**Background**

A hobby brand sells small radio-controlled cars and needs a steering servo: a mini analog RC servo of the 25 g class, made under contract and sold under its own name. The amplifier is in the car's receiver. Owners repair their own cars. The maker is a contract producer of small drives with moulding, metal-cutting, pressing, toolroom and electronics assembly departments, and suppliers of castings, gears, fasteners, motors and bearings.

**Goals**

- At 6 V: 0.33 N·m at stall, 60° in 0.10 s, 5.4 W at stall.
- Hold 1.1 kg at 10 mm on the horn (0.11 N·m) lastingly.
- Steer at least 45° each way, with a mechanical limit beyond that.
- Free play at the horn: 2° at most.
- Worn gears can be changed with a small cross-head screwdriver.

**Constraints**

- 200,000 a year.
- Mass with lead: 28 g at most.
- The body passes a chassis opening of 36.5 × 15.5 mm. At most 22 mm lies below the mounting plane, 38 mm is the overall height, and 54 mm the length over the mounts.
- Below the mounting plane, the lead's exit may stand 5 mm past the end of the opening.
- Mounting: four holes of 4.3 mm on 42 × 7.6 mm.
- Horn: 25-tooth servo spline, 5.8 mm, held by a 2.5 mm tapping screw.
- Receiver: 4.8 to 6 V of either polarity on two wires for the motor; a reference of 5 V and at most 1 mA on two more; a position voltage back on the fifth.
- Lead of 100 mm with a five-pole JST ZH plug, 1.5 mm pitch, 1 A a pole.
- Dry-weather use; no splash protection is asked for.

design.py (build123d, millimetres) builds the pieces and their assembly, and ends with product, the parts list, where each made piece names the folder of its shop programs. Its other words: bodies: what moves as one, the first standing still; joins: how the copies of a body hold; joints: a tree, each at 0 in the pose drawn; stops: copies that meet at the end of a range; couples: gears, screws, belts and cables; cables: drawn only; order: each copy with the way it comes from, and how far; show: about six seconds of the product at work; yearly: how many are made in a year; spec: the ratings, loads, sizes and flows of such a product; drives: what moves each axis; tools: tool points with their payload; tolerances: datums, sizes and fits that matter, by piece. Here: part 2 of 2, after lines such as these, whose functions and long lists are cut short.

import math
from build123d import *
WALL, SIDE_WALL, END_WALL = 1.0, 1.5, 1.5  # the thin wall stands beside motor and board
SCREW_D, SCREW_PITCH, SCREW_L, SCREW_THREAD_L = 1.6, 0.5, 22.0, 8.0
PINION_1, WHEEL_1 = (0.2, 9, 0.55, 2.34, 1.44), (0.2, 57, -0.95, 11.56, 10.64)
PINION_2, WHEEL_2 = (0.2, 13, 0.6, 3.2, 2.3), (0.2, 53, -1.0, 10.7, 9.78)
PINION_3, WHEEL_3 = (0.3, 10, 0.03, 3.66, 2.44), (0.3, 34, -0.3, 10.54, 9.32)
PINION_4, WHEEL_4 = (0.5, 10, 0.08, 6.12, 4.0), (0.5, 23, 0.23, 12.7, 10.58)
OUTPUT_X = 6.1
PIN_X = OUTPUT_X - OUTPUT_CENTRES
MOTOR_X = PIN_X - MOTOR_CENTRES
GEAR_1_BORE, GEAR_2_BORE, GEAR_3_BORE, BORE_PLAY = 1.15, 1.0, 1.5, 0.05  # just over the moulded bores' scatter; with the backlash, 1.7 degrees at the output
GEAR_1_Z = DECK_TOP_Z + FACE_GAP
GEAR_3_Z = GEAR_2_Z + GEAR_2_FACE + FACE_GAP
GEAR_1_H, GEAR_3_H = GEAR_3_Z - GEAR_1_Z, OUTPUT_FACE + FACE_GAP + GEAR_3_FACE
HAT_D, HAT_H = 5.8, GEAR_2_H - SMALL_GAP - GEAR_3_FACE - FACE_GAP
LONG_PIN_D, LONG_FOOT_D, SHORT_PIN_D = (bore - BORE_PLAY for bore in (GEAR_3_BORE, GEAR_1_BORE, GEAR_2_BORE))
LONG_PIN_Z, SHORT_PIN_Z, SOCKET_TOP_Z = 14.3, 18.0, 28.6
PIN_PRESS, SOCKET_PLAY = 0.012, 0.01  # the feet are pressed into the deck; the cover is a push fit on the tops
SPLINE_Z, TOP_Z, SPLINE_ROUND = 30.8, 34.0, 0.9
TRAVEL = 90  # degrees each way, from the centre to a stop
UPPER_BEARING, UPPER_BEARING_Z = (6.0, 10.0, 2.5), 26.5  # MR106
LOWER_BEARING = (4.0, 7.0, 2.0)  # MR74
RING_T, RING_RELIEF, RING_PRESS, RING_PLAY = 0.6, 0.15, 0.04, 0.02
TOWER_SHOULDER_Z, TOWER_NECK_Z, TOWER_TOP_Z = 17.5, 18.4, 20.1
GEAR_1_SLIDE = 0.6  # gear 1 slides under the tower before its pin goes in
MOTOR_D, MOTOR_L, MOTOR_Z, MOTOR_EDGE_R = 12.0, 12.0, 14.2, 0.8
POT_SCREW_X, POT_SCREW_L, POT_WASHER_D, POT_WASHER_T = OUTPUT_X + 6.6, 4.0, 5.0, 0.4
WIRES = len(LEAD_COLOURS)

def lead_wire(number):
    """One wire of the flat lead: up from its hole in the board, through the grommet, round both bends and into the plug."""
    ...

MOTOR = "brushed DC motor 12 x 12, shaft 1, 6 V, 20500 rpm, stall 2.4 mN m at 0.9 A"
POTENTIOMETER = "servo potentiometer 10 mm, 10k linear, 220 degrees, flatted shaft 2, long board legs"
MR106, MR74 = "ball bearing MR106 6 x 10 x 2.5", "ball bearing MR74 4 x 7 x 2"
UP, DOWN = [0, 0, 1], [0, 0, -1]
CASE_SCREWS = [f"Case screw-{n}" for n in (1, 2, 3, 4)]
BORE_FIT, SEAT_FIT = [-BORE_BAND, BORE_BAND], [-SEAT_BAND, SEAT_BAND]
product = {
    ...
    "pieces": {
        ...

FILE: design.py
        "Bottom cover": {"folder": "bottom_cover", "material": "ABS", "finish": "#33393f plastic"},
        "Label": {"folder": "label", "material": "PET", "finish": "#f0554a plastic"},
        "First gear": {"folder": "first_gear", "material": "acetal (POM)", "finish": "#f1f0ec plastic"},
        "Second gear": {"folder": "second_gear", "material": "PBT-GF30", "finish": "white plastic"},
        "Third gear": {"folder": "third_gear", "material": "PA6-GF30", "finish": "#efede6 plastic"},
        "Output gear": {"folder": "output_gear", "material": "acetal (POM)", "finish": "#f1f0ec plastic"},
        "Long pin": {"folder": "long_pin", "material": "bearing steel 100Cr6", "finish": "steel"},
        "Short pin": {"folder": "short_pin", "material": "bearing steel 100Cr6", "finish": "steel"},
        "Terminal board": {"folder": "terminal_board", "material": "FR4", "finish": "green plastic"},
        "Grommet": {"folder": "grommet", "material": "TPE", "finish": "black rubber"},
        "Motor can": {"bought": MOTOR, "material": "steel", "finish": "zinc steel", "grams": 5.6},
        "Motor rotor": {"bought": MOTOR, "material": "steel", "finish": "copper", "grams": 2.7},
        "Motor pinion": {"bought": "brass motor pinion, module 0.2, 9 teeth, press fit on a shaft of 1", "material": "brass", "finish": "brass", "grams": 0.04},
        "Potentiometer": {"bought": POTENTIOMETER, "material": "PBT-GF30", "finish": "#2f6b4f plastic", "grams": 1.2},
        "Potentiometer shaft": {"bought": POTENTIOMETER, "material": "brass", "finish": "brass", "grams": 0.3},
        "Upper inner ring": {"bought": MR106, "material": "bearing steel 100Cr6", "finish": "steel", "grams": 0.2},
        "Upper outer ring": {"bought": MR106, "material": "bearing steel 100Cr6", "finish": "steel", "grams": 0.4},
        "Lower inner ring": {"bought": MR74, "material": "bearing steel 100Cr6", "finish": "steel", "grams": 0.1},
        "Lower outer ring": {"bought": MR74, "material": "bearing steel 100Cr6", "finish": "steel", "grams": 0.15},
        "Case screw": {"bought": "pan-head tapping screw for plastics 1.6 x 22, cross recess", "material": "steel", "finish": "blackened steel", "grams": 0.33,
                       "threads": [{"male": True, "d": SCREW_D, "pitch": -SCREW_PITCH, "from": [0, 0, SCREW_THREAD_L - SCREW_L], "to": [0, 0, -SCREW_L]}]},
        "Potentiometer screw": {"bought": "washer-head tapping screw for plastics 1.6 x 4, flange 5, cross recess", "material": "steel", "finish": "zinc steel", "grams": 0.13,
                                "threads": [{"male": True, "d": SCREW_D, "pitch": -SCREW_PITCH, "from": [0, 0, 0], "to": [0, 0, -POT_SCREW_L]}]},
        # The plug is bought crimped on its lead, which is drawn among the cables and adds 0.75 g
        "Plug": {"bought": "plug JST ZHR-5, 5 poles 1.5 mm, 50 V 1 A, crimped on a 100 mm lead 28 AWG", "material": "PA6", "finish": "white plastic", "grams": 0.2},
    },
    "tolerances": {
        "Middle case": {"features": [{"at": [x, 0, z + WALL], "d": d - PIN_PRESS, "size": BORE_FIT}
                                     for x, z, d in ((PIN_X, LONG_PIN_Z, LONG_FOOT_D), (MOTOR_X, SHORT_PIN_Z, SHORT_PIN_D))]},
        "Gear cover": {"features": [{"at": [OUTPUT_X, 0, UPPER_BEARING_Z + WALL], "d": UPPER_BEARING[1] - RING_PRESS, "size": SEAT_FIT}]},
        "First gear": {"features": [{"at": [0, 0, GEAR_1_H / 2], "d": GEAR_1_BORE, "size": BORE_FIT}]},
        "Second gear": {"features": [{"at": [0, 0, HAT_H], "d": GEAR_2_BORE, "size": BORE_FIT}]},
        "Third gear": {"features": [{"at": [0, 0, GEAR_3_H / 2], "d": GEAR_3_BORE, "size": BORE_FIT}]},
        "Output gear": {"features": [{"at": [0, 0, WALL], "d": LOWER_BEARING[1] - RING_PRESS, "size": SEAT_FIT}]},
    },
    "bodies": {
        "case": ["Middle case-1"],
        "output": ["Output gear-1", "Upper inner ring-1", "Lower outer ring-1", "Potentiometer shaft-1"],
        "third gear": ["Third gear-1"],
        "second gear": ["Second gear-1"],
        "first gear": ["First gear-1"],
        "rotor": ["Motor rotor-1", "Motor pinion-1"],
    },
    "joins": [
        ["Motor pinion-1", "Motor rotor-1", "press"],
        ["Motor can-1", "Middle case-1", "glue"],  # its boss is also pressed into the ribs that centre it
        ["Long pin-1", "Middle case-1", "press"],
        ["Short pin-1", "Middle case-1", "press"],
        ["Lower outer ring-1", "Output gear-1", "press"],
        ["Potentiometer shaft-1", "Output gear-1", "press"],
        ["Upper outer ring-1", "Gear cover-1", "press"],
        ["Terminal board-1", "Motor can-1", "solder"],
        ["Terminal board-1", "Potentiometer-1", "solder"],
        ["Label-1", "Gear cover-1", "glue"],
    ],
    "joints": [
        {"name": "output", "type": "hinge", "on": "case", "moves": "output", "at": [OUTPUT_X, 0, UPPER_BEARING_Z], "axis": UP, "range": [-TRAVEL, TRAVEL]},
        {"name": "third gear", "type": "hinge", "on": "case", "moves": "third gear", "at": [PIN_X, 0, GEAR_3_Z], "axis": UP},
        {"name": "second gear", "type": "hinge", "on": "case", "moves": "second gear", "at": [MOTOR_X, 0, TOWER_TOP_Z], "axis": UP},
        {"name": "first gear", "type": "hinge", "on": "case", "moves": "first gear", "at": [PIN_X, 0, GEAR_1_Z], "axis": UP},
        {"name": "rotor", "type": "hinge", "on": "case", "moves": "rotor", "at": [MOTOR_X, 0, MOTOR_Z], "axis": UP},
    ],
    "stops": [{"joint": "output", "at": angle, "between": ["Output gear-1", "Gear cover-1"]} for angle in (-TRAVEL, TRAVEL)],
    "couples": [
        {"follows": "third gear", "drive": "output", "ratio": -WHEEL_4[1] / PINION_4[1], "between": ["Third gear-1", "Output gear-1"]},
        {"follows": "second gear", "drive": "third gear", "ratio": -WHEEL_3[1] / PINION_3[1], "between": ["Second gear-1", "Third gear-1"]},
        {"follows": "first gear", "drive": "second gear", "ratio": -WHEEL_2[1] / PINION_2[1], "between": ["First gear-1", "Second gear-1"]},
        {"follows": "rotor", "drive": "first gear", "ratio": -WHEEL_1[1] / PINION_1[1], "between": ["Motor pinion-1", "First gear-1"]},
    ],
    # At 6 V: 20200 rpm under the train's drag / 202 = 100 rpm = 600 deg/s; 2.4 mN m x 202 x 0.69 = 0.33 N m at stall, a third of it lasting.
    # The range ends at the stops; the receiver uses about half of it and so keeps clear of them.
    "drives": [{"joint": "output", "by": ["Motor can-1", "Motor rotor-1"], "rated": 0.11, "peak": 0.33, "speed": 600, "brake": False}],
    "tools": [{"on": "Output gear-1", "at": [OUTPUT_X, 0, TOP_Z], "payload_kg": 1.1}],
    # The servo has no amplifier, brake or stop button: the receiver drives it, and it goes limp when that is off. All five wires end at J1.
    # Motor: 4.8 to 6 V of either polarity from the receiver's bridge, 0.9 A at stall and 0.3 A at the lasting torque, by the black and red wires to M1.
    # Potentiometer: the receiver's reference (5 V at most, 0.5 mA) by the two yellow wires to RV1; the white wire takes the wiper to its input.
    "cables": [lead_wire(number) for number in range(WIRES)],
    "order": [
        {"put": ["Middle case-1"]},
        {"put": ["Potentiometer-1", "Potentiometer shaft-1"], "from": DOWN, "travel": 30},
        {"put": ["Potentiometer screw-1"], "from": DOWN, "travel": 20},
        # On the bench the lead, with plug and grommet on it, is soldered into the board, and the board onto the motor's tags.
        # The board then slides onto the potentiometer's legs, whose three joints lie open beyond the case's rim.
        {"group": "motor", "steps": [{"put": ["Motor can-1", "Motor rotor-1"]}, {"put": ["Motor pinion-1"], "from": UP, "travel": 5},
                                     {"put": ["Terminal board-1"], "from": DOWN, "travel": 5}]},
        {"put": ["@motor"], "from": DOWN, "travel": 22},
        {"put": ["Grommet-1"], "from": DOWN, "travel": 10},
        {"put": ["First gear-1"], "path": [[GEAR_1_SLIDE, 0, 0], [0, 0, 12]]},
        {"put": ["Long pin-1", "Short pin-1"], "from": UP, "travel": 14},
        {"put": ["Second gear-1"], "from": UP, "travel": 14},
        {"group": "output", "steps": [{"put": ["Output gear-1"]}, {"put": ["Lower inner ring-1", "Lower outer ring-1"], "from": DOWN, "travel": 6}]},
        {"put": ["@output"], "from": UP, "travel": 14},
        {"put": ["Third gear-1"], "from": UP, "travel": 18},
        {"group": "cover", "steps": [{"put": ["Gear cover-1"]}, {"put": ["Upper inner ring-1", "Upper outer ring-1"], "from": DOWN, "travel": 14}]},
        {"put": ["@cover"], "from": UP, "travel": 22},
        {"put": ["Bottom cover-1"], "from": DOWN, "travel": 10},
        {"put": CASE_SCREWS, "from": DOWN, "travel": 26},
        {"put": ["Label-1"], "from": UP, "travel": 8},
        {"put": ["Plug-1"], "from": UP, "travel": 8},
    ],
    "show": [{"move": {"output": angle}, "seconds": seconds} for angle, seconds in ((45, 0.8), (-45, 1.1), (85, 1.4), (-85, 1.7), (0, 1.0))],
    "spec": {"size": [None, None, TOP_Z], "grams": 25.3, "volts": 6, "watts": 5.4,
             "loads": [{"joint": "output", "newton_metres": 0.33}],
             "work": [{"drive": "rotor", "by": "motor", "out": "output", "travel": 2 * TRAVEL, "newtons": 330, "rated": 2.4}]},
}
